**Hand-over note: replacement rectifier for vehicle alternators**

The customer rebuilds large-frame vehicle alternators and needs a rectifier unit. It sits inside the rear housing, beside the shaft. It turns the stator's three-phase current into direct current for a 14 V system, and must not drain the battery at rest. Volume: 200,000 a year.

- **Output:** 100 A continuous in cooling air of 100 °C. The alternator's fan draws this air along the shaft, from the rear wall toward the rotor.
- **Room:** 105 mm along the shaft, output thread included; 145 mm long; 90 mm high. Mass at most 300 g.
- **Fixing:** two M4 screws 85 mm apart, at 2.5 N m, and an M5 earth screw 4 mm outboard of the second and 18.5 mm below it. Their bosses are level and stand 10 mm off the rear wall; the M4 bosses are 19 mm across. The housing is battery negative.
- **Battery cable:** M6 × 1 thread, 21 mm outboard of the second M4 screw, through a 19 mm hole in the 4 mm wall. Outside go a metal bush (15 mm across, 7 mm bore, 10 mm long, inner face 14.5 mm behind the boss faces) and a cap that needs a key. Nut torque 7 N m; the cable can pull 150 N sideways.
- **Stator:** three leads, each of up to two 2 mm wires. The customer resistance welds them with pincer electrodes from the rotor side. They come in together, low beside the first M4 screw, and must be held off the fan there.
- **Regulator:** M3 screw 18 mm inboard of the first M4 screw and 33.7 mm above it, taking 5 A from battery plus. Two phases are needed for soldered sensing wires.
- **Insulation:** battery plus to earth, 1.5 mm of air or 0.8 mm of plastic.
- **Cost:** under €6 ex works.

The maker produces alternator spares. Its toolroom builds no side-acting cores, and its line has no soldering.

The designer's answer:

**What 100 A in hot air asks for**

1. I size for 100 A. The current always passes two diodes at about 1 V each, so 100 × 2 = 200 W is lost, half on each polarity. Six diodes make the bridge. Each conducts a third of the time and carries 33 A on average, so I choose 50 A, 200 V types. A phase carries 100 × √(2/3) = 82 A rms.
2. The M4 screw pulls 2.5 / (0.2 × 0.004) = 3.1 kN and the M6 nut 7 / (0.2 × 0.006) = 5.8 kN. Plastics beside hot diodes would creep under such forces, so both must run through metal only.

**Getting 200 W into air that runs along the shaft**

3. Two finned heat sinks lie side by side, with fins along the airflow. The alternative is two flat plates, one behind the other. At the room's limit a plate has 2 × 14.5 × 9 = 261 cm², but it closes the airway. With half of it opened, 130 cm² is left, and at 100 W/m²K that means a 77 K rise before any loss along the metal. The finned sinks have an estimated 288 cm² (positive) and 221 cm² (negative), or 35 and 45 K on the same sum.
4. The negative sink bolts straight to the housing. This saves a return cable and sheds more heat, so it can be the smaller one: 13 fins against 17.
5. Both are die-cast aluminium A380. In copper, the same two sinks, of 33 and 25 cm³, would weigh (33 + 25) × 8.9 = 516 g, over the whole mass limit. An extrusion would need its lugs and output post milled out or added. Fins are 1.75 mm thick at the parting, at a pitch of 5 mm, and taper to 1.0 mm at the thinnest edge. At 2.3 mm the unit would weigh 318 g, 18 g too much. Taking 0.55 mm off about 145 cm² of fin saves 0.055 × 145 × 2.7 = 21.5 g and makes the chips about 2 K warmer.
6. The diodes are half-inch press-fit cups, since the line has no soldering. Each sits in its own 18 mm boss, with air round it. The reamed bore is 12.675 mm for a cup of 12.77 mm over its knurl. I estimate chips of 187 to 207 °C at 100 A, so I specify diodes for 215 °C.

**Two polarities on the same two screws**

7. The sinks' end lugs overlap on the M4 axes, 4.5 mm apart. Glass-filled PPS spacers part them. A sleeve on each spacer runs through the live lug and the terminal board, with 1.07 mm of wall round the earthed rivet.
8. A plain rivet would let the screw squeeze the plastics: 3.1 kN on the board's 90 mm² land is 34 MPa. So the tubular rivet has a shoulder that seats in the negative lug. The screw loads the seat with 3.1 − 0.8 = 2.3 kN over 22 mm², or 105 MPa.
9. Four disc springs in series under each rivet flange press the plastics with about 0.8 kN, 9 MPa on that land. They sit 0.8 mm from slack and 0.6 mm from flat. The seven sizes that set their room add up to ±0.48 mm at worst, and heat takes 0.09 mm more. Two springs would have only 0.3 mm to flat and could go solid.

**An output terminal that no plastic holds up**

10. The positive sink has a cast post, 16 mm across at its root, that reaches through the housing wall. The nut draws the customer's bush against its end: 5.8 kN / 136 mm² = 43 MPa. A PPS post would carry the same pressure beside hot diodes and creep, and the nut would slacken.
11. A class 8.8 stud runs through the post. A knurl under its head, 7.7 mm over the crests in a 7.5 mm hole, takes the nut's torque.
12. The second spacer carries a tube that lines the housing's hole round the post, and a tab that keys the cap. One moulding does both jobs and needs no fastener of its own.

**Three phases joined without solder**

13. Each phase has one tinned copper conductor, 1 mm thick. Its upright tabs meet a positive diode's lead, a negative diode's lead and the stator wires, for resistance welding. The stator tab is 6 mm wide (14 A/mm²) and stands 6 mm clear of the baffle's floor for the electrodes. Two of the conductors end in a solder tag for the regulator.
14. The PPS board is moulded over the conductors, which saves fitting and fixing them one by one. It is an open frame, so air and the welding tabs pass through its windows.
15. A brass strap, pressed on the first positive lug, feeds a clinch nut M3 at the regulator's point. It is flat, so one press stroke makes it.

**Leads near a fan**

16. An air baffle covers the rotor side. Its slot, windows and top opening pass air and electrodes, and a curved skirt 27 mm deep holds the gathered leads off the fan. Its floor stands off the board in the airstream, so I choose glass-filled PA6, which costs less than PPS. Creep at its two clamped pads is to be tested.

**Making it at 200,000 a year**

- Sinks: die cast, opening along the shaft, with draft on every fin. The diode bores and the stud's hole are then chamfered and reamed, and the earth faces, post end and live lugs milled.
- Spacer, insulator, board and baffle: injection moulded, all drawn along the shaft, so no side cores.
- Conductors: stamped in a progressive die and tinned; inner bend radius 0.8 mm.
- Strap: pierced and blanked in one stroke, then tinned.
- Stud: cold headed, knurls and thread rolled, hardened, zinc plated.
- Rivets: cold formed as flanged tubes, tail and shoulder turned, zinc plated. The tail's 0.6 mm wall is thin enough to roll over.
- Bought: six diodes, eight disc springs 16 × 8.2 × 0.9, two shim rings 8 × 14 × 1, one clinch nut.

**Order of assembly**

1. Clinch the nut into the strap; mould the board over strap and conductors.
2. Press three diodes into each sink, and the stud into the positive one.
3. Set the spacer and the stud insulator in the negative lugs; lower the positive sink over their sleeves.
4. Add the board, baffle, shim rings and springs.
5. Insert the rivets, hold their shoulders on the seats and roll the tails over in the recesses of the negative lugs.
6. Weld the six diode leads to their tabs through the baffle's openings.
7. Test polarity, forward drop, leakage and insulation.

**Check against the brief**

- 100 A in 100 °C air: to be tested. The heat transfer is assumed. The chips would reach their 215 °C limit if it fell to about 85 W/m²K.
- No drain at rest: all six diodes block; leakage to be tested on each unit.
- Room: met, 93.5 × 129 × 81 mm against 105 × 145 × 90 mm.
- Mass: not shown. The volumes give 297 g against 300 g, but fins 0.1 mm thicker would add 0.01 × 145 × 2.7 = 3.9 g. The sinks need a few grams off, or close limits on the fins, before release. Large sinks, the thick post and the shouldered rivets cost the weight; the thin fins make up for it. Whether the die fills them to their 1.0 mm edges is to be tested.
- Fixing: the holes lie as asked (85 mm; 4 and 18.5 mm), with metal-only clamping at all three screws. The rivet seat's 105 MPa is below A380's cold yield of about 160 MPa; whether the hot seat keeps the M4 clamp is to be tested.
- Nut torque: to be tested. I estimate that the knurl holds 11 N m.
- Cable pull: to be tested. With no help from the housing, 150 N × 46 mm bends the 18 × 6.5 mm ear that carries the post by 55 MPa when the cable pulls along it, or twists it at about 35 MPa when it pulls across. Both are below A380's yield, but fatigue at the unrounded corner between ear and post is still to be worked out, and may call for a fillet, with the mouth of the insulator's tube chamfered to clear it. How far the post tilts against the springs' clamp is open, and must be reckoned with the springs at their slackest.
- Stator welds and lead guard: tabs and skirt are provided; electrode access and lead movement to be tested.
- Regulator: met, with M3 thread at 18 and 33.7 mm, 5 A feed through 3 mm² (1.7 A/mm²) and two phase tags.
- Insulation: met. The least air is 2.0 mm with the post centred, where it leaves the housing's hole, and 1.6 mm with the tube's play taken up, against 1.5 mm, so the tube's wall may be at most 0.1 mm under size. The least plastic is 1.07 mm against 0.8 mm.
- Cost: not costed, so the €6 isn't shown; pieces, bought parts and assembly must be priced first. The PA6 baffle, one-stroke strap, moulded-in conductors and earth return through the housing serve it.
- No side cores, no soldering on the line: met.

Weak spots, the first and third still open:

- With those seven sizes at their limits and hot, springs of nominal thickness are 0.03 mm from flat. Four springs each 0.01 mm thicker would go solid, so the rivet's body must be made about 0.1 mm longer.
- The conductor's leg narrows to 3 mm² for 3.5 mm, at 27 A/mm². It makes only about 0.2 W there.
- Plain diodes don't clamp a load dump. The customer must say whether the vehicles rely on the rectifier for this; if so, it needs avalanche diodes.
- The straight layout won't suit compact alternators.

design.py (build123d, millimetres) builds the pieces and their assembly, and ends with product, the parts list, where each made piece names the folder of its shop programs. Its other words: joins: how the copies of a body hold; order: each copy with the way it comes from, and how far; stands: false if it is held, hung or bolted down; mounted: what a wall, door or bench holds; set: formed after fitting; part_of: the larger machine; yearly: how many are made in a year; spec: the ratings, loads, sizes and flows of such a product.

FILE: design.py
"""Six-diode alternator rectifier, 14 V, 100 A.

Pieces are drawn as they lie in their dies: X runs from the first lug to the second, Y is up, and Z runs along
the alternator's shaft, from the face on which the terminal board lies toward the rotor.
"""
from itertools import pairwise

from build123d import *


DRAFT, CORE_DRAFT, STEEP_DRAFT = 1, 2, 10
EDGE = 0.5  # radius or chamfer of outer edges
LEAD_IN = 0.4  # chamfer of reamed mouths and of the sleeves' ends

# Stack
MOUNT_PITCH = 85  # the alternator's two M4 screws pass through the rivets and are tightened to 2.5 N m
MIDDLE = MOUNT_PITCH / 2
LUGS = [(0, 0), (MOUNT_PITCH, 0)]
LUG_D, LUG_T, SPACER_T = 19, 10, 4.5
PLUS_PARTING = -LUG_T
MINUS_PARTING = PLUS_PARTING - SPACER_T
EARTH_FACE = MINUS_PARTING - LUG_T

# Tubular rivet. Its shoulder seats on the negative lug, so that the mounting screw clamps metal only
RIVET_D, RIVET_TAIL, RIVET_BORE, RIVET_EDGE = 7.9, 5.5, 4.3, 0.1
RIVET_FLANGE, RIVET_FLANGE_T, RIVET_ROLL, RIVET_ROLL_T = 11, 1.2, 8, 0.7
TAIL_HOLE, FREE_HOLE = 5.6, 8.2  # in the negative lug and in the mouldings
SEAT_DEPTH = 1.2  # of the pocket for the rivet's shoulder and the spacer's spigot
RECESS_D, RECESS_DEPTH = 13.5, 2.7  # for the rolled end and its punch
WASHER_D, WASHER_BORE, WASHER_T = 14, 8, 1  # DIN 988, 0.95 to 1 thick, spreads the springs' load on the baffle
SPRING_D, SPRING_BORE, SPRING_T, SPRING_FREE = 16, 8.2, 0.9, 1.25  # DIN 2093 A 16
# The springs' room holds +-0.48 at worst: spacer, board and baffle +-0.1 each, washer +-0.03, and +-0.05 each the milled
# positive lug, the rivet's turned shoulder and the depth of its seat, which one core pin forms. Heat takes 0.09 more
SPRINGS, SPRING_H = 4, SPRING_FREE - 0.2  # in series they press the mouldings with 0.8 kN, 0.6 from solid and 0.8 from slack

# Half-inch press-fit diode
DIODE_D, DIODE_H, LEAD_D, LEAD_END = 12.77, 6.7, 1.28, 8  # over the cup's knurl
SEAL_R, SEAL_H = (5, 3.5), 0.8  # epoxy
FIRST_DIODE, DIODE_PITCH, DIODE_ROW = 25, 20, 11.5
PHASES = [FIRST_DIODE + k * DIODE_PITCH for k in range(3)]
TAPPED = PHASES[::2]  # the phases that the regulator senses

# Heat sinks: fins on both sides of a slanting spine, so that air passes each diode cup on all sides
SINK_FACE = -3.5
SPINE_Y, SPINE_ANGLE, SPINE_T = 9, 6.5, 4.5  # at the first fin
CUP_D, BORE_D, BORE_DEPTH = 18, 12.675, 7  # 0.499 inch reamer, for the standard bore of 12.67 to 12.70
RELIEF_D, RELIEF_DEPTH = 12.3, 8  # run-out for the reamer
CUP_FLOOR = -15
FIRST_FIN, FIN_PITCH, FIN_T, FIN_R, ROOT_R = 12.5, 5, 1.75, 2, 0.8
INNER, BESIDE_LUG, OVER_LUG = 2, 5.5, 12.5  # inner edges of the fins, 3 or more clear of the other sink
# Inner edge, height and rear edge of each fin
PLUS_FINS = [(BESIDE_LUG, 21, -24.5), (INNER, 28, -24.5), (INNER, 29, -27.5), (INNER, 29.5, -29), *4 * [(INNER, 30, -30.5)],
             *4 * [(INNER, 32, -30.5)], (BESIDE_LUG, 32, -30.5), *4 * [(OVER_LUG, 32, -30.5)]]
MINUS_FINS = [(BESIDE_LUG, 16.5, -26.5), (INNER, 19.5, -28), (INNER, 26, -29), (INNER, 30.5, -29), *8 * [(INNER, 32, -30)],
              (BESIDE_LUG, 32, -30)]
FINS = [FIRST_FIN + k * FIN_PITCH for k in range(len(PLUS_FINS))]
FIN_FOOT, PAD_FACE, PLUS_PAD, MINUS_PAD = 6.5, -31.2, 10, 13  # pads on the rear edges of the middle fins
LUG_FIN, GATE_FLAT = 11.5, 0.4
FIN_STEP, FIN_STEP_TOP, FIN_STEP_REAR = 0.6, 14.5, -23  # on the outer face of the first negative fin
ARM_TOP, ARM_STEP = 9, 0.5  # from lug to spine
SLEEVE_HOLE = 10.8
STUD_OFFSET, EAR_D = 21, 18
STUD_HOLE, GRIP_HOLE, GRIP_DEPTH = 7.2, 7.5, 10  # the post is clear of the stud, which grips in the ear
STUD_AT = (MOUNT_PITCH + STUD_OFFSET, 0)
POST_D, POST_END = 16, -39  # the cable's nut, at 7 N m, draws the alternator's terminal bush of 15 x 7 against this face
EARTH_AT, EARTH_D, EARTH_HOLE, EARTH_WEB = (89, -18.5), 12, 5.5, 5  # M5 earth screw

# Spacer
SPACER_D, SPACER_LAND, LAND_D = 21.8, 0.25, 18.5
SLEEVE_D, SLEEVE_L, SPIGOT_L = 10.6, 14.4, 1  # the sleeve runs through the positive lug and the board, and centres both
GROOVE_R, GROOVE_DEPTH = (6.4, 7.8), 2.4
SPACER_RIM = SPACER_T - SPACER_LAND

# Output stud, M6 x 1, class 8.8, and its insulator
THREAD_D, THREAD_L, STUD_L, STUD_CONE = 6, 10.5, 55, 1.2
KNURL_D, KNURL_L, KNURL_TEETH, KNURL_W, KNURL_DEPTH = 6.9, 9, 14, 0.8, 0.3  # over the crests; holds the terminal bush
GRIP_D, GRIP_L = GRIP_HOLE + 0.2, 8  # over the crests of the knurl under the head, which bite into the ear
KNURL_RISE = 0.07  # the crests stand so far above the plain shank
HEAD_D, HEAD_H = 14, 3
BUSH_BORE, BUSH_WALL, BUSH_END, BUSH_WEB = POST_D + 0.3, 1.6, POST_END + 0.5, (4, 8)  # steadies the post in the housing's hole
KEY_R, KEY_ARC, KEY_T, KEY_L = 8.5, (145, 166), 1.4, 3.5  # keys the alternator's terminal cap

# Phase conductors: two free tongues, whose tabs are welded to the diode leads, and a leg with the stator's weld tab
STRIP_T, BEND_R = 1, 0.8
STRIP_W, LEG_W, LEG_OFFSET = 5, 3, 11
# Two 2 mm stator wires stand on the leg, side by side along the tab, and are resistance welded to it above the baffle's floor
WELD_TAB_Y, WELD_TAB_W, WELD_TAB_TIP = -9, 6, 14  # 6 of its height are free for electrodes on both faces
FOOT_Y, FOOT_TIP = -16.8, -1  # anchors the leg in the board's rail
TAP_OFFSET, TAP_Y, TAP_TIP = 6.4, 27, 9.3  # solder tag for the regulator's lead, as thick as the strip

# Supply strap, from the first positive lug to the regulator's screw
STRAP_W, STRAP_KNEE = 3, (7, 27)
NUT_D, NUT_H, NUT_HOLE, NUT_SHANK, NUT_THREAD = 6.3, 1.5, 4.2, 0.9, 3  # self-clinching nut M3

# Terminal board
BOARD_BACK, BOARD_PARTING, BOARD_FRONT, BOARD_DRAFT = 0.4, 2.2, 4.8, 2
BOARD_HALF, BOARD_LUG_R, BOARD_LUG_DROP, BOARD_LAND_R = 14.8, 9, 13, (6.2, 8.2)
BOARD_SPINE, BOARD_RAIL, BOARD_BAY = 3.3, 13.1, 8.5  # between these lie the windows for air and tongues
BOARD_RUNG, RUNG_OFFSET = 2.4, 5.1
RAIL_RIB_L, RAIL_RIB_TIPS = 29, (-0.5, -1.3)  # on the backs of the upper and the lower rail
BOARD_POCKET, BOARD_CORING = (2, 16.6, 15, 18.8), 2.4  # cores out the step
FINGER_W, FINGER_TOP = 5, 29  # encloses a tap
NECK_X, NECK_WEB, WING_X, WING_FOOT, WING_TOP, WING_R = 4, 2, -1, 16, 34, 5
STEP_TOP, BOARD_CORNER = 20.5, 1.5
EYE_AT, ARM_W, EYE_D, EYE_BACK = (18, 33.7), 9.4, 12, -NUT_H
EYE_WELL = 7  # bares the strap for the regulator's contact bush

# Air baffle
PAN_BACK, PAN_RIM, WALL = 6, 11.8, 2
HUB_R, PAN_TOP, PAN_SIDE, PAN_KNEE, PAN_CORNER = 10.3, 11.5, 2, -19, 2.5
FLANGE_R, FLANGE_TOP, FLANGE_EDGE, FLANGE_FOOT, FLANGE_T = 13, 8, -2.3, -24.7, 1.4
HORN_T, HORN_ROOT, HORN_PANEL = 2.9, 4, 0.3
HORN_FLARE = (6, 29)  # the tall horn widens so much, from this height down
HUB_RIB, HUB_RIB_H = (3.7, 7.4), 0.8
GUSSET_L, GUSSET_H = 3, 1.5
HORNS = [(6, 14, 43), (MOUNT_PITCH, 11, 22)]  # middle, width, top
SKIRT_AT, SKIRT_R, SKIRT_ARC, SKIRT_TIP, SKIRT_CORNER, SKIRT_DRAFT = (20, -13), 25, (209, 327), 35, 5.5, 0.5
SKIRT_STEP = 0.2  # the skirt stands this far inside the pan's wall
PAN_LEAVES, PAN_BOTTOM_END = 303, 72  # where the pan's wall leaves the skirt, and ends
FLUTE_ANGLE, FLUTE_W, FLUTE_DEPTH, FLUTE_END = 246, 7, 0.9, 28.7
PAN_NOTCH = (20.5, 4.5, 70, 22)  # left, bottom, right, top; bares the positive diodes' tabs
PAN_WINDOWS = [(7.3, -17, 70, -3), (12, -29.5, 33, -20), (46, -29.5, 69, -20)]  # for air, weld tabs and electrodes
WINDOW_R = 3.5
STANDOFF_D = 17
SPRING_SEAT = PAN_BACK + WALL + WASHER_T
RIVET_SEAT = SPRING_SEAT + SPRINGS * SPRING_H

AXIS_HEIGHT = SKIRT_R - SKIRT_AT[1]
UP = (Align.CENTER, Align.MIN)
DOWN = (Align.CENTER, Align.CENTER, Align.MAX)


def drafted(outline, start, *ends, angle=DRAFT):
    """A sketch drawn along Z from one level to one or two others, narrowing by the draft."""
    solids = []
    for way in [(0, 0, end - start) for end in ends if end != start]:
        for face in outline.faces():
            prism = Solid.extrude(face.moved(Pos(Z=start)), way)
            sides = [f for f in prism.faces() if abs(f.normal_at().Z) < 0.5]
            solids.append(prism.draft(sides, Plane((0, 0, start), z_dir=way), angle))
    return solids


def discs(places, d):
    with BuildSketch() as sketch:
        with Locations(*places):
            Circle(d / 2)
    return sketch.sketch


def rings(places, inner, outer):
    return discs(places, 2 * outer) - discs(places, 2 * inner)


def bars(places, low, high, width=FIN_T):
    with BuildSketch() as sketch:
        with Locations(*[(x, low) for x in places]):
            Rectangle(width, high - low, align=UP)
    return sketch.sketch


def windows(boxes, r):
    with BuildSketch() as sketch:
        for left, bottom, right, top in boxes:
            with Locations((left, bottom)):
                RectangleRounded(right - left, top - bottom, r, align=Align.MIN)
    return sketch.sketch


def band(centre, r, start, end, width):
    with BuildSketch() as sketch:
        with BuildLine():
            CenterArc(centre, r, start, end - start)
        trace(line_width=width)
    return sketch.sketch


def lead_in(d):
    return Cone(d / 2, d / 2 + LEAD_IN, LEAD_IN, align=DOWN, mode=Mode.SUBTRACT)


def sink_body(sizes, pad_top, parting, lug_face):
    """Spine, fins, diode cups and lugs, common to both sinks, with the fins toward +Y."""
    fins = [(x, *size) for x, size in zip(FINS, sizes)]
    with BuildSketch() as comb:
        with BuildLine():
            spine = PolarLine((FIRST_FIN, SPINE_Y), fins[-1][0] - FIRST_FIN, SPINE_ANGLE, length_mode=LengthMode.HORIZONTAL)
        trace(line_width=SPINE_T)
        add([bars([x], inner, height) for x, inner, height, _ in fins])
        fillet(comb.edges().filter_by(Axis(spine.edge())).vertices(), ROOT_R)
    with BuildPart() as lugs:
        add(drafted(discs(LUGS, LUG_D), parting, lug_face))
        fillet(lugs.edges().filter_by_position(Axis.Z, lug_face - 0.1, lug_face + 0.1), EDGE)
        split(bisect_by=Plane.YZ.offset(GATE_FLAT - LUG_D / 2))  # the gate is ground off here
    arms = bars([FINS[1] / 2, MOUNT_PITCH - FINS[1] / 2], INNER, ARM_TOP, FINS[1])
    with BuildPart() as body:
        add(drafted(comb.sketch, parting, SINK_FACE, EARTH_FACE))
        add([tail for x, inner, height, rear in fins if rear < EARTH_FACE for tail in drafted(bars([x], max(inner, FIN_FOOT), height), parting, rear)])
        edges = body.edges().filter_by(Axis.X)
        fillet([edges.sort_by_distance((x, height, z))[0] for x, _, height, rear in fins for z in (rear, SINK_FACE)], FIN_R)
        add(drafted(bars(FINS[3:10], FIN_FOOT, pad_top), parting, PAD_FACE))
        add(drafted(discs([(x, DIODE_ROW) for x in PHASES], CUP_D), parting, SINK_FACE, CUP_FLOOR))
        add(drafted(arms, parting, min(lug_face + ARM_STEP, SINK_FACE)))
        add(lugs.part)
        with Locations(*[(x, DIODE_ROW, SINK_FACE) for x in PHASES]):
            CounterBoreHole(RELIEF_D / 2, BORE_D / 2, BORE_DEPTH, RELIEF_DEPTH)
            lead_in(BORE_D)
    return body.part


def make_positive_sink():
    with BuildSketch() as ear:
        SlotCenterPoint((Vector(LUGS[1]) + STUD_AT) / 2, STUD_AT, EAR_D)
    with BuildPart() as sink:
        add(sink_body(PLUS_FINS, PLUS_PAD, PLUS_PARTING, 0))
        add(drafted(ear.sketch, PLUS_PARTING, SINK_FACE))
        add(drafted(discs([STUD_AT], POST_D), PLUS_PARTING, POST_END))
        add(drafted(discs(LUGS, SLEEVE_HOLE), PLUS_PARTING, 0, angle=-CORE_DRAFT), mode=Mode.SUBTRACT)
        with Locations((*STUD_AT, SINK_FACE)):
            CounterBoreHole(STUD_HOLE / 2, GRIP_HOLE / 2, GRIP_DEPTH)
            lead_in(GRIP_HOLE)
    return sink.part


def seats_and_earth_hole():
    seats = drafted(discs(LUGS, SLEEVE_HOLE), MINUS_PARTING - SEAT_DEPTH, MINUS_PARTING, angle=-CORE_DRAFT)
    return seats + drafted(discs([EARTH_AT], EARTH_HOLE), EARTH_FACE, MINUS_PARTING, angle=-CORE_DRAFT)


def make_negative_sink():
    with BuildSketch() as webs:
        add(bars([FIRST_FIN - FIN_PITCH, MOUNT_PITCH - FIRST_FIN + FIN_PITCH], -LUG_FIN, -BESIDE_LUG))
        SlotCenterPoint((Vector(LUGS[1]) + EARTH_AT) / 2, EARTH_AT, EARTH_WEB)
    with BuildPart() as sink:
        add(sink_body(MINUS_FINS, MINUS_PAD, MINUS_PARTING, EARTH_FACE).mirror(Plane.XZ))
        add(drafted(webs.sketch, MINUS_PARTING, EARTH_FACE + ARM_STEP))
        add(drafted(bars([FIRST_FIN - FIN_STEP], -FIN_STEP_TOP, -FIN_FOOT), MINUS_PARTING, SINK_FACE, FIN_STEP_REAR))
        add(drafted(discs([EARTH_AT], EARTH_D), MINUS_PARTING, EARTH_FACE))
        add(drafted(discs(LUGS, RECESS_D), EARTH_FACE, EARTH_FACE + RECESS_DEPTH, angle=STEEP_DRAFT), mode=Mode.SUBTRACT)
        add(drafted(discs(LUGS, TAIL_HOLE), MINUS_PARTING - SEAT_DEPTH, EARTH_FACE, angle=-CORE_DRAFT), mode=Mode.SUBTRACT)
        add(seats_and_earth_hole(), mode=Mode.SUBTRACT)
    return sink.part


def sleeve_bore():
    return drafted(discs([(0, 0)], FREE_HOLE), SPACER_T + SLEEVE_L, -SPIGOT_L, angle=-DRAFT / 2)


def make_spacer():
    with BuildPart() as spacer:
        add(drafted(discs([(0, 0)], SPACER_D), SPACER_RIM, SPACER_LAND))
        fillet(spacer.edges().sort_by(Axis.Z)[0], EDGE)
        extrude(discs([(0, 0)], LAND_D), SPACER_T)
        add(drafted(discs([(0, 0)], SLEEVE_D), SPACER_T, SPACER_T + SLEEVE_L, angle=DRAFT / 2))
        chamfer(spacer.edges().sort_by(Axis.Z)[-1], LEAD_IN)
        add(drafted(discs([(0, 0)], SLEEVE_D), 0, -SPIGOT_L))
        add(sleeve_bore(), mode=Mode.SUBTRACT)
        add(drafted(rings([(0, 0)], *GROOVE_R), 0, GROOVE_DEPTH, angle=CORE_DRAFT), mode=Mode.SUBTRACT)
    return spacer.part


def stud_profile(rise=KNURL_RISE):
    """Half section, from the tip to the top of the head. rise: of the knurls over the blank."""
    thread_end, shank, grip = THREAD_L - STUD_L, KNURL_D / 2 - KNURL_RISE, GRIP_D / 2 - KNURL_RISE + rise
    return [(0, -STUD_L), (THREAD_D / 2 - EDGE, -STUD_L), (THREAD_D / 2, EDGE - STUD_L), (THREAD_D / 2, thread_end),
            (shank + rise, thread_end + STUD_CONE), (shank + rise, thread_end + KNURL_L - EDGE), (shank, thread_end + KNURL_L),
            (shank, -GRIP_L - STUD_CONE), (grip, -GRIP_L), (grip, 0),
            (HEAD_D / 2, 0), (HEAD_D / 2, HEAD_H - EDGE), (HEAD_D / 2 - EDGE, HEAD_H), (0, HEAD_H)]


def make_stud():
    with BuildPart() as stud:
        with BuildSketch(Plane.XZ):
            Polygon(*stud_profile(), align=None)
        revolve(axis=Axis.Z)
        for d, start, length in ((KNURL_D, THREAD_L - STUD_L, KNURL_L), (GRIP_D, 0, -GRIP_L - STUD_CONE)):  # straight knurls
            with BuildSketch(Plane.XY.offset(start)):
                with PolarLocations(d / 2 - KNURL_DEPTH, KNURL_TEETH):
                    Polygon((0, 0), (2 * KNURL_DEPTH, -KNURL_W), (2 * KNURL_DEPTH, KNURL_W), align=None)
            extrude(amount=length, mode=Mode.SUBTRACT)
    return stud.part


def bush_bore():
    return drafted(discs([(STUD_OFFSET, 0)], BUSH_BORE), SPACER_RIM, BUSH_END - MINUS_PARTING)


def make_stud_insulator():
    """The second spacer, with a tube round the stud's post. The rivet holds it."""
    centre, end = (STUD_OFFSET, 0), BUSH_END - MINUS_PARTING
    with BuildSketch() as web:
        with Locations((SPACER_D / 2, 0)):
            Rectangle(*BUSH_WEB)
    with BuildPart() as bush:
        add(make_spacer())
        add(drafted(web.sketch, SPACER_RIM, 2 * EDGE))
        add(drafted(discs([centre], BUSH_BORE + 2 * BUSH_WALL), SPACER_RIM, end))
        add(drafted(band(centre, KEY_R, *KEY_ARC, KEY_T), end, end - KEY_L))
        add(bush_bore(), mode=Mode.SUBTRACT)
    return bush.part


def conductor_plan(tap):
    """The flat part of a conductor, about the middle between its diodes, and its flanges: root, way, width and level of the tip."""
    bend, leg = BEND_R + STRIP_T, -LEG_OFFSET
    tongue, foot, top = DIODE_ROW - LEAD_D / 2 - bend, FOOT_Y + bend, TAP_Y - bend
    with BuildSketch() as plan:
        Rectangle(STRIP_W, 2 * tongue)
        add([bars([leg / 2], -STRIP_W / 2, STRIP_W / 2, LEG_OFFSET), bars([leg], foot, STRIP_W / 2, LEG_W)])
        if tap:
            add(bars([-TAP_OFFSET], 0, top, LEG_W))
        fillet(plan.vertices().filter_by_position(Axis.Y, -STRIP_W / 2 - 0.1, STRIP_W / 2 + 0.1).filter_by_position(Axis.X, leg, 0), BEND_R)
    tabs = [((0, side * tongue), (0, side), STRIP_W, LEAD_END) for side in (1, -1)]
    weld_tab = [((leg - LEG_W / 2, WELD_TAB_Y), (-1, 0), WELD_TAB_W, WELD_TAB_TIP)]
    return plan.sketch, tabs + weld_tab + [((-TAP_OFFSET, top), (0, 1), LEG_W, TAP_TIP)] * tap + [((leg, foot), (0, -1), LEG_W, FOOT_TIP)]


def make_conductor(tap=False):
    plan, flanges = conductor_plan(tap)
    middle, r = BOARD_PARTING + STRIP_T / 2, BEND_R + STRIP_T / 2
    with BuildPart() as strip:
        extrude(plan.moved(Pos(Z=BOARD_PARTING)), STRIP_T)
        for root, way, width, tip in flanges:
            with BuildSketch(Plane((*root, middle), x_dir=way, z_dir=(way[1], -way[0], 0))):
                with BuildLine():
                    bend = JernArc((0, 0), (1, 0), r, 90 if tip > middle else -90)
                    Line(bend @ 1, (r, tip - middle))
                trace(line_width=STRIP_T)
            extrude(amount=width / 2, both=True)
    return strip.part


def make_tap_conductor():
    return make_conductor(tap=True)


def make_supply_strap():
    with BuildPart() as strap:
        with BuildSketch():
            with BuildLine():
                FilletPolyline((STRAP_KNEE[0], STRAP_W), STRAP_KNEE, EYE_AT, radius=STRAP_W)
            trace(line_width=STRAP_W)
            add([discs(LUGS[:1], 2 * BOARD_LAND_R[1]), discs([EYE_AT], ARM_W)])
            add([discs(LUGS[:1], 2 * BOARD_LAND_R[0]), discs([EYE_AT], NUT_HOLE)], mode=Mode.SUBTRACT)
        extrude(amount=STRIP_T)
    return strap.part


def make_nut():
    with BuildPart() as nut:
        extrude(rings([(0, 0)], NUT_THREAD / 2, NUT_D / 2), NUT_H)
        extrude(rings([(0, 0)], NUT_THREAD / 2, NUT_HOLE / 2), -NUT_SHANK)
    return nut.part


def inserts():
    """Strips, strap and nut, where they lie in the board."""
    return [*[Pos(x, 0) * make_conductor(tap=x in TAPPED) for x in PHASES], make_supply_strap(), Pos(*EYE_AT) * Rot(X=180) * make_nut()]


def eye_well():
    with BuildPart() as well:
        add(drafted(discs([EYE_AT], EYE_WELL), STRIP_T, BOARD_FRONT, angle=-DRAFT))
        extrude(discs([EYE_AT], NUT_HOLE), NUT_H, both=True)
    return well.part

def make_terminal_board():
    rungs = [BOARD_BAY, *[x - RUNG_OFFSET for x in PHASES], MOUNT_PITCH - BOARD_BAY]
    bays = [(a + BOARD_RUNG / 2, low, b - BOARD_RUNG / 2, high) for a, b in pairwise(rungs)
            for low, high in ((BOARD_SPINE, BOARD_RAIL), (-BOARD_RAIL, -BOARD_SPINE))]
    with BuildSketch() as frame:
        with Locations(*[(x, (BOARD_LUG_R - BOARD_LUG_DROP) / 2) for x, _ in LUGS]):
            SlotOverall(BOARD_LUG_R + BOARD_LUG_DROP, 2 * BOARD_LUG_R, rotation=90)
        half = [(NECK_X, BOARD_HALF), (NECK_X, 0), (0, -BOARD_LUG_DROP), (BOARD_BAY, -BOARD_HALF)]
        Polygon(*half, *[(MOUNT_PITCH - x, y) for x, y in half[::-1]], align=None)
        add([bars([EYE_AT[0]], 0, EYE_AT[1], ARM_W), discs([EYE_AT], ARM_W)])
        Polygon((NECK_X, BOARD_HALF), (EYE_AT[0], BOARD_HALF), (EYE_AT[0], STEP_TOP), (WING_X, STEP_TOP), (WING_X, WING_FOOT), align=None)
        fillet(frame.vertices().sort_by_distance((WING_X, STEP_TOP))[0], BOARD_CORNER)
        add([windows(bays, 2 * EDGE), discs(LUGS, SLEEVE_D)], mode=Mode.SUBTRACT)
        add(bars([x - TAP_OFFSET for x in TAPPED], 0, FINGER_TOP, FINGER_W))
    with BuildSketch() as wing:
        Polygon((WING_X, WING_FOOT), (EYE_AT[0], WING_FOOT), (EYE_AT[0], WING_TOP), (WING_X, WING_TOP), align=None)
        fillet(wing.vertices().sort_by_distance((WING_X, WING_TOP))[0], WING_R)
    with BuildPart() as board:
        add(drafted(discs([EYE_AT], EYE_D), BOARD_PARTING, EYE_BACK, angle=BOARD_DRAFT))
        split(bisect_by=Plane((0, EYE_AT[1] - EYE_D / 2, BOARD_BACK), z_dir=(0, 1, 1)))
        add(drafted(frame.sketch, BOARD_PARTING, BOARD_FRONT, BOARD_BACK, angle=BOARD_DRAFT))
        add(drafted(wing.sketch, BOARD_PARTING, 0, angle=BOARD_DRAFT))
        add(drafted(bars([NECK_X], BOARD_LAND_R[0], STEP_TOP, 2 * NECK_WEB), BOARD_PARTING, BOARD_BACK, angle=BOARD_DRAFT))
        for rail, tip in zip(((BOARD_RAIL, BOARD_HALF), (-BOARD_HALF, -BOARD_RAIL)), RAIL_RIB_TIPS):
            add(drafted(bars([MIDDLE], *rail, RAIL_RIB_L), BOARD_PARTING, tip, angle=BOARD_DRAFT))
        extrude(rings(LUGS[1:], *BOARD_LAND_R), BOARD_BACK)  # on the first lug the strap's ring is the land
        add(drafted(windows([BOARD_POCKET], 2 * EDGE), BOARD_FRONT, BOARD_FRONT - BOARD_CORING, angle=BOARD_DRAFT), mode=Mode.SUBTRACT)
        add(eye_well(), mode=Mode.SUBTRACT)
        add(inserts(), mode=Mode.SUBTRACT)
    return board.part


def on_skirt(angle, r=SKIRT_R):
    return Vector(SKIRT_AT) + Vector(r, 0).rotate(Axis.Z, angle)


def pan_outline():
    near, leaves = on_skirt(SKIRT_ARC[0]), on_skirt(PAN_LEAVES)
    with BuildSketch() as pan:
        with BuildLine():
            Polyline(leaves, (PAN_BOTTOM_END, leaves.Y), (MOUNT_PITCH - PAN_SIDE, PAN_KNEE), (MOUNT_PITCH - PAN_SIDE, PAN_TOP),
                     (PAN_SIDE, PAN_TOP), (PAN_SIDE, PAN_KNEE), near)
            ThreePointArc(near, on_skirt(270), leaves)
        make_face()
        with Locations(*LUGS):
            Circle(HUB_R)
        add(windows([PAN_NOTCH], WINDOW_R), mode=Mode.SUBTRACT)
    return pan.sketch


def pan_room():
    with BuildSketch() as floor:
        add(pan_outline())
        offset(amount=-WALL)
    return drafted(floor.sketch, PAN_BACK + WALL, PAN_RIM + 2 * HORN_T, angle=-DRAFT)


def flute():
    """The shallow recess along the outside of the skirt."""
    with BuildSketch() as sketch:
        with Locations(Location(on_skirt(FLUTE_ANGLE, SKIRT_R - FLUTE_DEPTH), FLUTE_ANGLE - 90)):
            Rectangle(FLUTE_W, 2 * WALL, align=UP)
    with BuildPart() as recess:
        add(drafted(sketch.sketch, FLUTE_END, PAN_BACK, angle=-SKIRT_DRAFT))
    return recess.part


def make_baffle():
    floor = PAN_BACK + WALL
    with BuildSketch() as flange:
        add(discs(LUGS, 2 * FLANGE_R))
        split(bisect_by=Plane.XZ.offset(-FLANGE_TOP))
        add(bars([FLANGE_EDGE + 2 * WALL], FLANGE_FOOT, 0, 4 * WALL))
    with BuildSketch() as horns:  # the opening between them feeds the fan
        for x, width, top in HORNS:
            with Locations((x, top / 2)):
                SlotOverall(top, width, rotation=90)
        edge = HORNS[0][0] + HORNS[0][1] / 2
        Polygon((edge, PAN_TOP), (edge + HORN_FLARE[0], PAN_TOP), (edge, HORN_FLARE[1]), align=None)
        add(bars([MIDDLE], 0, PAN_TOP, MOUNT_PITCH - 2 * WALL))
        fillet(horns.vertices().filter_by_position(Axis.Y, PAN_TOP - 0.1, PAN_TOP + 0.1), HORN_ROOT)
        add(windows([PAN_NOTCH], WINDOW_R), mode=Mode.SUBTRACT)
    trough = band(SKIRT_AT, SKIRT_R - SKIRT_STEP - WALL / 2, SKIRT_ARC[0] + 1, SKIRT_ARC[1], WALL)
    with BuildPart() as skirt:
        add(drafted(trough, floor, SKIRT_TIP, angle=SKIRT_DRAFT))
        fillet(skirt.edges().group_by(Axis.Z)[-1].filter_by(GeomType.LINE), SKIRT_CORNER)
        root = on_skirt(SKIRT_ARC[0] + 1, SKIRT_R - SKIRT_STEP - WALL / 2)
        with BuildSketch(Plane(root + (0, 0, PAN_RIM + FLANGE_T), x_dir=(0, 0, 1), z_dir=root - SKIRT_AT)):
            Polygon((0, -GUSSET_H), (0, GUSSET_H), (2 * GUSSET_L, -GUSSET_H), align=None)
        extrude(amount=0.3 * WALL, both=True)
    with BuildSketch() as panel:  # leaves a rim round the back of the tall horn
        x, width, top = HORNS[0]
        with Locations((x, (top + PAN_TOP) / 2)):
            SlotOverall(top - PAN_TOP - 2 * WALL, width - 2 * WALL, rotation=90)
    with BuildPart() as baffle:
        add(drafted(pan_outline(), PAN_RIM, PAN_BACK))
        fillet(baffle.edges().group_by(Axis.Z)[0].sort_by_distance(on_skirt(270))[0], PAN_CORNER)
        add(drafted(bars([WALL - HUB_R], *HUB_RIB, 2 * WALL), PAN_RIM, PAN_RIM - HUB_RIB_H))
        add(drafted(flange.sketch, PAN_RIM, PAN_RIM + FLANGE_T))
        add(drafted(horns.sketch, PAN_RIM, PAN_RIM + HORN_T))
        add(drafted(panel.sketch, PAN_RIM, PAN_RIM + HORN_PANEL, angle=STEEP_DRAFT), mode=Mode.SUBTRACT)
        add(pan_room(), mode=Mode.SUBTRACT)
        add(skirt.part)
        add(flute(), mode=Mode.SUBTRACT)
        add(drafted(discs(LUGS, STANDOFF_D), PAN_BACK, BOARD_FRONT, angle=STEEP_DRAFT))
        add(drafted(discs(LUGS, FREE_HOLE), floor, BOARD_FRONT, angle=-DRAFT), mode=Mode.SUBTRACT)
        add(drafted(windows(PAN_WINDOWS, WINDOW_R), floor, PAN_BACK, angle=-DRAFT), mode=Mode.SUBTRACT)
    return baffle.part


def make_diode():
    with BuildPart() as diode:
        Cylinder(DIODE_D / 2, DIODE_H, align=DOWN)
        chamfer(diode.edges().sort_by(Axis.Z)[0], EDGE)
        with Locations((0, 0, SEAL_H / 2)):
            Cone(*SEAL_R, SEAL_H)
        extrude(discs([(0, 0)], LEAD_D), LEAD_END - SINK_FACE)
    return diode.part


def make_washer():
    with BuildPart() as washer:
        extrude(rings([(0, 0)], WASHER_BORE / 2, WASHER_D / 2), WASHER_T)
    return washer.part


def make_disc_spring():
    with BuildPart() as spring:
        with BuildSketch(Plane.XZ):
            Polygon((SPRING_D / 2, 0), (SPRING_D / 2, SPRING_T), (SPRING_BORE / 2, SPRING_H), (SPRING_BORE / 2, SPRING_H - SPRING_T), align=None)
        revolve(axis=Axis.Z)
    return spring.part


def rivet_profile():
    """Outside of the half section, from the root of the tail to the top of the flange."""
    body, flange, shoulder = RIVET_D / 2, RIVET_FLANGE / 2, MINUS_PARTING - SEAT_DEPTH - RIVET_SEAT
    return [(RIVET_TAIL / 2, shoulder), (body - RIVET_EDGE, shoulder), (body, shoulder + EDGE), (body, 0),
            (flange, 0), (flange, RIVET_FLANGE_T - EDGE), (flange - EDGE, RIVET_FLANGE_T)]


def make_rivet():
    bore, grip = RIVET_BORE / 2, EARTH_FACE + RECESS_DEPTH - RIVET_SEAT
    with BuildPart() as rivet:
        with BuildSketch(Plane.XZ) as section:
            Polygon((bore, grip - RIVET_ROLL_T), (RIVET_ROLL / 2, grip - RIVET_ROLL_T), (RIVET_ROLL / 2, grip), (RIVET_TAIL / 2, grip),
                    *rivet_profile(), (bore, RIVET_FLANGE_T), align=None)
            fillet(section.vertices().group_by(Axis.Y)[0], 0.8 * RIVET_ROLL_T)
        revolve(axis=Axis.Z)
    return rivet.part


if __name__ == "__main__":
    stack = Pos(0, 0, AXIS_HEIGHT) * Plane.YZ.location
    washer, spring, diode, rivet, tapped = make_washer(), make_disc_spring(), make_diode(), make_rivet(), make_tap_conductor()
    spring_places = [Pos(Z=SPRING_SEAT + k * SPRING_H) * Rot(X=turn) for k in range(1, SPRINGS, 2) for turn in (180, 0)]  # pairs, rim to rim
    assembly = Compound(children=[
        stack * make_negative_sink(),  # Negative heat sink-1
        stack * make_positive_sink(),  # Positive heat sink-1
        stack * Pos(*LUGS[0], MINUS_PARTING) * make_spacer(),  # Spacer-1
        *[stack * Pos(x, -DIODE_ROW, SINK_FACE) * diode for x in PHASES],  # Negative diode
        *[stack * Pos(x, DIODE_ROW, SINK_FACE) * diode for x in PHASES],  # Positive diode
        stack * Pos(*STUD_AT, SINK_FACE) * make_stud(),  # Output stud-1
        stack * Pos(*LUGS[1], MINUS_PARTING) * make_stud_insulator(),  # Stud insulator-1
        stack * make_terminal_board(),  # Terminal board-1
        *[stack * Pos(x, 0) * tapped for x in TAPPED],  # Tap conductor
        stack * Pos(PHASES[1], 0) * make_conductor(),  # Phase conductor-1
        stack * make_supply_strap(),  # Supply strap-1
        stack * Pos(*EYE_AT) * Rot(X=180) * make_nut(),  # Clinch nut-1
        stack * make_baffle(),  # Air baffle-1
        *[stack * Pos(x, y, PAN_BACK + WALL) * washer for x, y in LUGS],  # Washer
        *[stack * Pos(x, y) * place * spring for place in spring_places for x, y in LUGS],  # Disc spring
        *[stack * Pos(x, y, RIVET_SEAT) * rivet for x, y in LUGS],  # Tubular rivet
    ])

STRIPS = ["Tap conductor-1", "Phase conductor-1", "Tap conductor-2"]
PLUS_DIODES = [f"Positive diode-{k}" for k in (1, 2, 3)]
MINUS_DIODES = [f"Negative diode-{k}" for k in (1, 2, 3)]
BEIGE = "#dcbba3 plastic"

product = {
    "name": "Alternator rectifier",
    "yearly": 200000,
    "part_of": "vehicle alternator",
    "stands": False,
    "mounted": ["Negative heat sink-1"],  # its three milled faces lie on raised bosses of the housing
    "pieces": {
        "Negative heat sink": {"folder": "negative_sink", "material": "aluminium A380", "finish": "aluminium"},
        "Positive heat sink": {"folder": "positive_sink", "material": "aluminium A380", "finish": "aluminium"},
        "Spacer": {"folder": "spacer", "material": "PPS-GF40", "finish": BEIGE},
        "Output stud": {"folder": "stud", "material": "bolt steel 23MnB4", "finish": "zinc steel"},
        "Stud insulator": {"folder": "stud_insulator", "material": "PPS-GF40", "finish": BEIGE},
        "Terminal board": {"folder": "terminal_board", "material": "PPS-GF40", "finish": BEIGE},
        "Tap conductor": {"folder": "tap_conductor", "material": "copper", "finish": "tin"},
        "Phase conductor": {"folder": "phase_conductor", "material": "copper", "finish": "tin"},
        "Supply strap": {"folder": "supply_strap", "material": "brass C260", "finish": "tin"},
        "Tubular rivet": {"folder": "rivet", "material": "cold-heading steel C10C", "finish": "zinc steel", "set": True},
        "Air baffle": {"folder": "baffle", "material": "PA6-GF30", "finish": "#3e2d30 plastic"},
        "Negative diode": {"bought": "press-fit rectifier diode 50 A 200 V, junction to 215 C, half inch, knurled case is the anode", "material": "copper", "finish": "tin", "grams": 7},
        "Positive diode": {"bought": "press-fit rectifier diode 50 A 200 V, junction to 215 C, half inch, knurled case is the cathode", "material": "copper", "finish": "tin", "grams": 7},
        "Washer": {"bought": "shim ring 8 x 14 x 1, steel, DIN 988", "material": "steel strip, cold rolled", "finish": "zinc steel", "grams": 0.8},
        "Disc spring": {"bought": "disc spring DIN 2093 A, 16 x 8.2 x 0.9, 1010 N", "material": "spring steel 51CrV4", "finish": "zinc steel", "grams": 1.05},
        "Clinch nut": {"bought": "CLINCH M3"},
    },
    "joins": [
        *[[d, "Negative heat sink-1", "press"] for d in MINUS_DIODES],  # the cups are knurled but drawn plain
        *[[d, "Positive heat sink-1", "press"] for d in PLUS_DIODES],
        *[[d, s, "weld"] for d, s in zip(MINUS_DIODES + PLUS_DIODES, 2 * STRIPS)],  # resistance welds, lead on tab
        *[["Terminal board-1", s, "overmould"] for s in [*STRIPS, "Supply strap-1", "Clinch nut-1"]],
        ["Clinch nut-1", "Supply strap-1", "press"],
        ["Output stud-1", "Positive heat sink-1", "press"],
        *[[f"Tubular rivet-{k}", "Negative heat sink-1", "stake"] for k in (1, 2)],  # rolled over, with the shoulder held down on its seat
    ],
    "order": [
        {"put": ["Negative heat sink-1"]},
        {"put": MINUS_DIODES, "from": [1, 0, 0], "travel": 15},
        {"put": ["Spacer-1", "Stud insulator-1"], "from": [1, 0, 0], "travel": 45},
        {"group": "positive side", "steps": [
            {"put": ["Positive heat sink-1"]},
            {"put": PLUS_DIODES, "from": [1, 0, 0], "travel": 15},
            {"put": ["Output stud-1"], "from": [1, 0, 0], "travel": 65}]},
        {"put": ["@positive side"], "from": [1, 0, 0], "travel": 70},
        {"group": "board", "steps": [
            {"put": [*STRIPS, "Supply strap-1"]},
            {"put": ["Clinch nut-1"], "from": [-1, 0, 0], "travel": 5},
            {"put": ["Terminal board-1"], "from": [1, 0, 0], "travel": 15}]},  # moulded round them
        {"put": ["@board"], "from": [1, 0, 0], "travel": 15},
        {"put": ["Air baffle-1"], "from": [1, 0, 0], "travel": 15},
        {"put": ["Washer-1", "Washer-2"], "from": [1, 0, 0], "travel": 30},
        *[{"put": [f"Disc spring-{2 * k + 1}", f"Disc spring-{2 * k + 2}"], "from": [1, 0, 0], "travel": 30} for k in range(SPRINGS)],
        {"put": ["Tubular rivet-1", "Tubular rivet-2"], "from": [1, 0, 0], "travel": 65},  # the leads are welded after riveting
    ],
    "spec": {"volts": 14, "watts": 1400,  # the power delivered, not consumed; the diodes lose about 200 W
             "size": [93.5, 129, 81], "grams": 297, "mates": [["Output stud-1", "M6"]],
             "loads": [{"on": "Output stud-1", "newtons": 150, "way": [0, 0, -1], "at": [-53, STUD_AT[0], AXIS_HEIGHT]},  # pull of the battery cable
                       {"on": "Air baffle-1", "newtons": 50, "way": [1, 0, 0], "at": [PAN_RIM, HORNS[0][0], AXIS_HEIGHT + HORNS[0][2] - WALL]},  # a thumb on the horn
                       {"on": "Terminal board-1", "newtons": 50, "way": [1, 0, 0], "at": [EYE_BACK, EYE_AT[0], AXIS_HEIGHT + EYE_AT[1]]}]},  # and on the arm
}
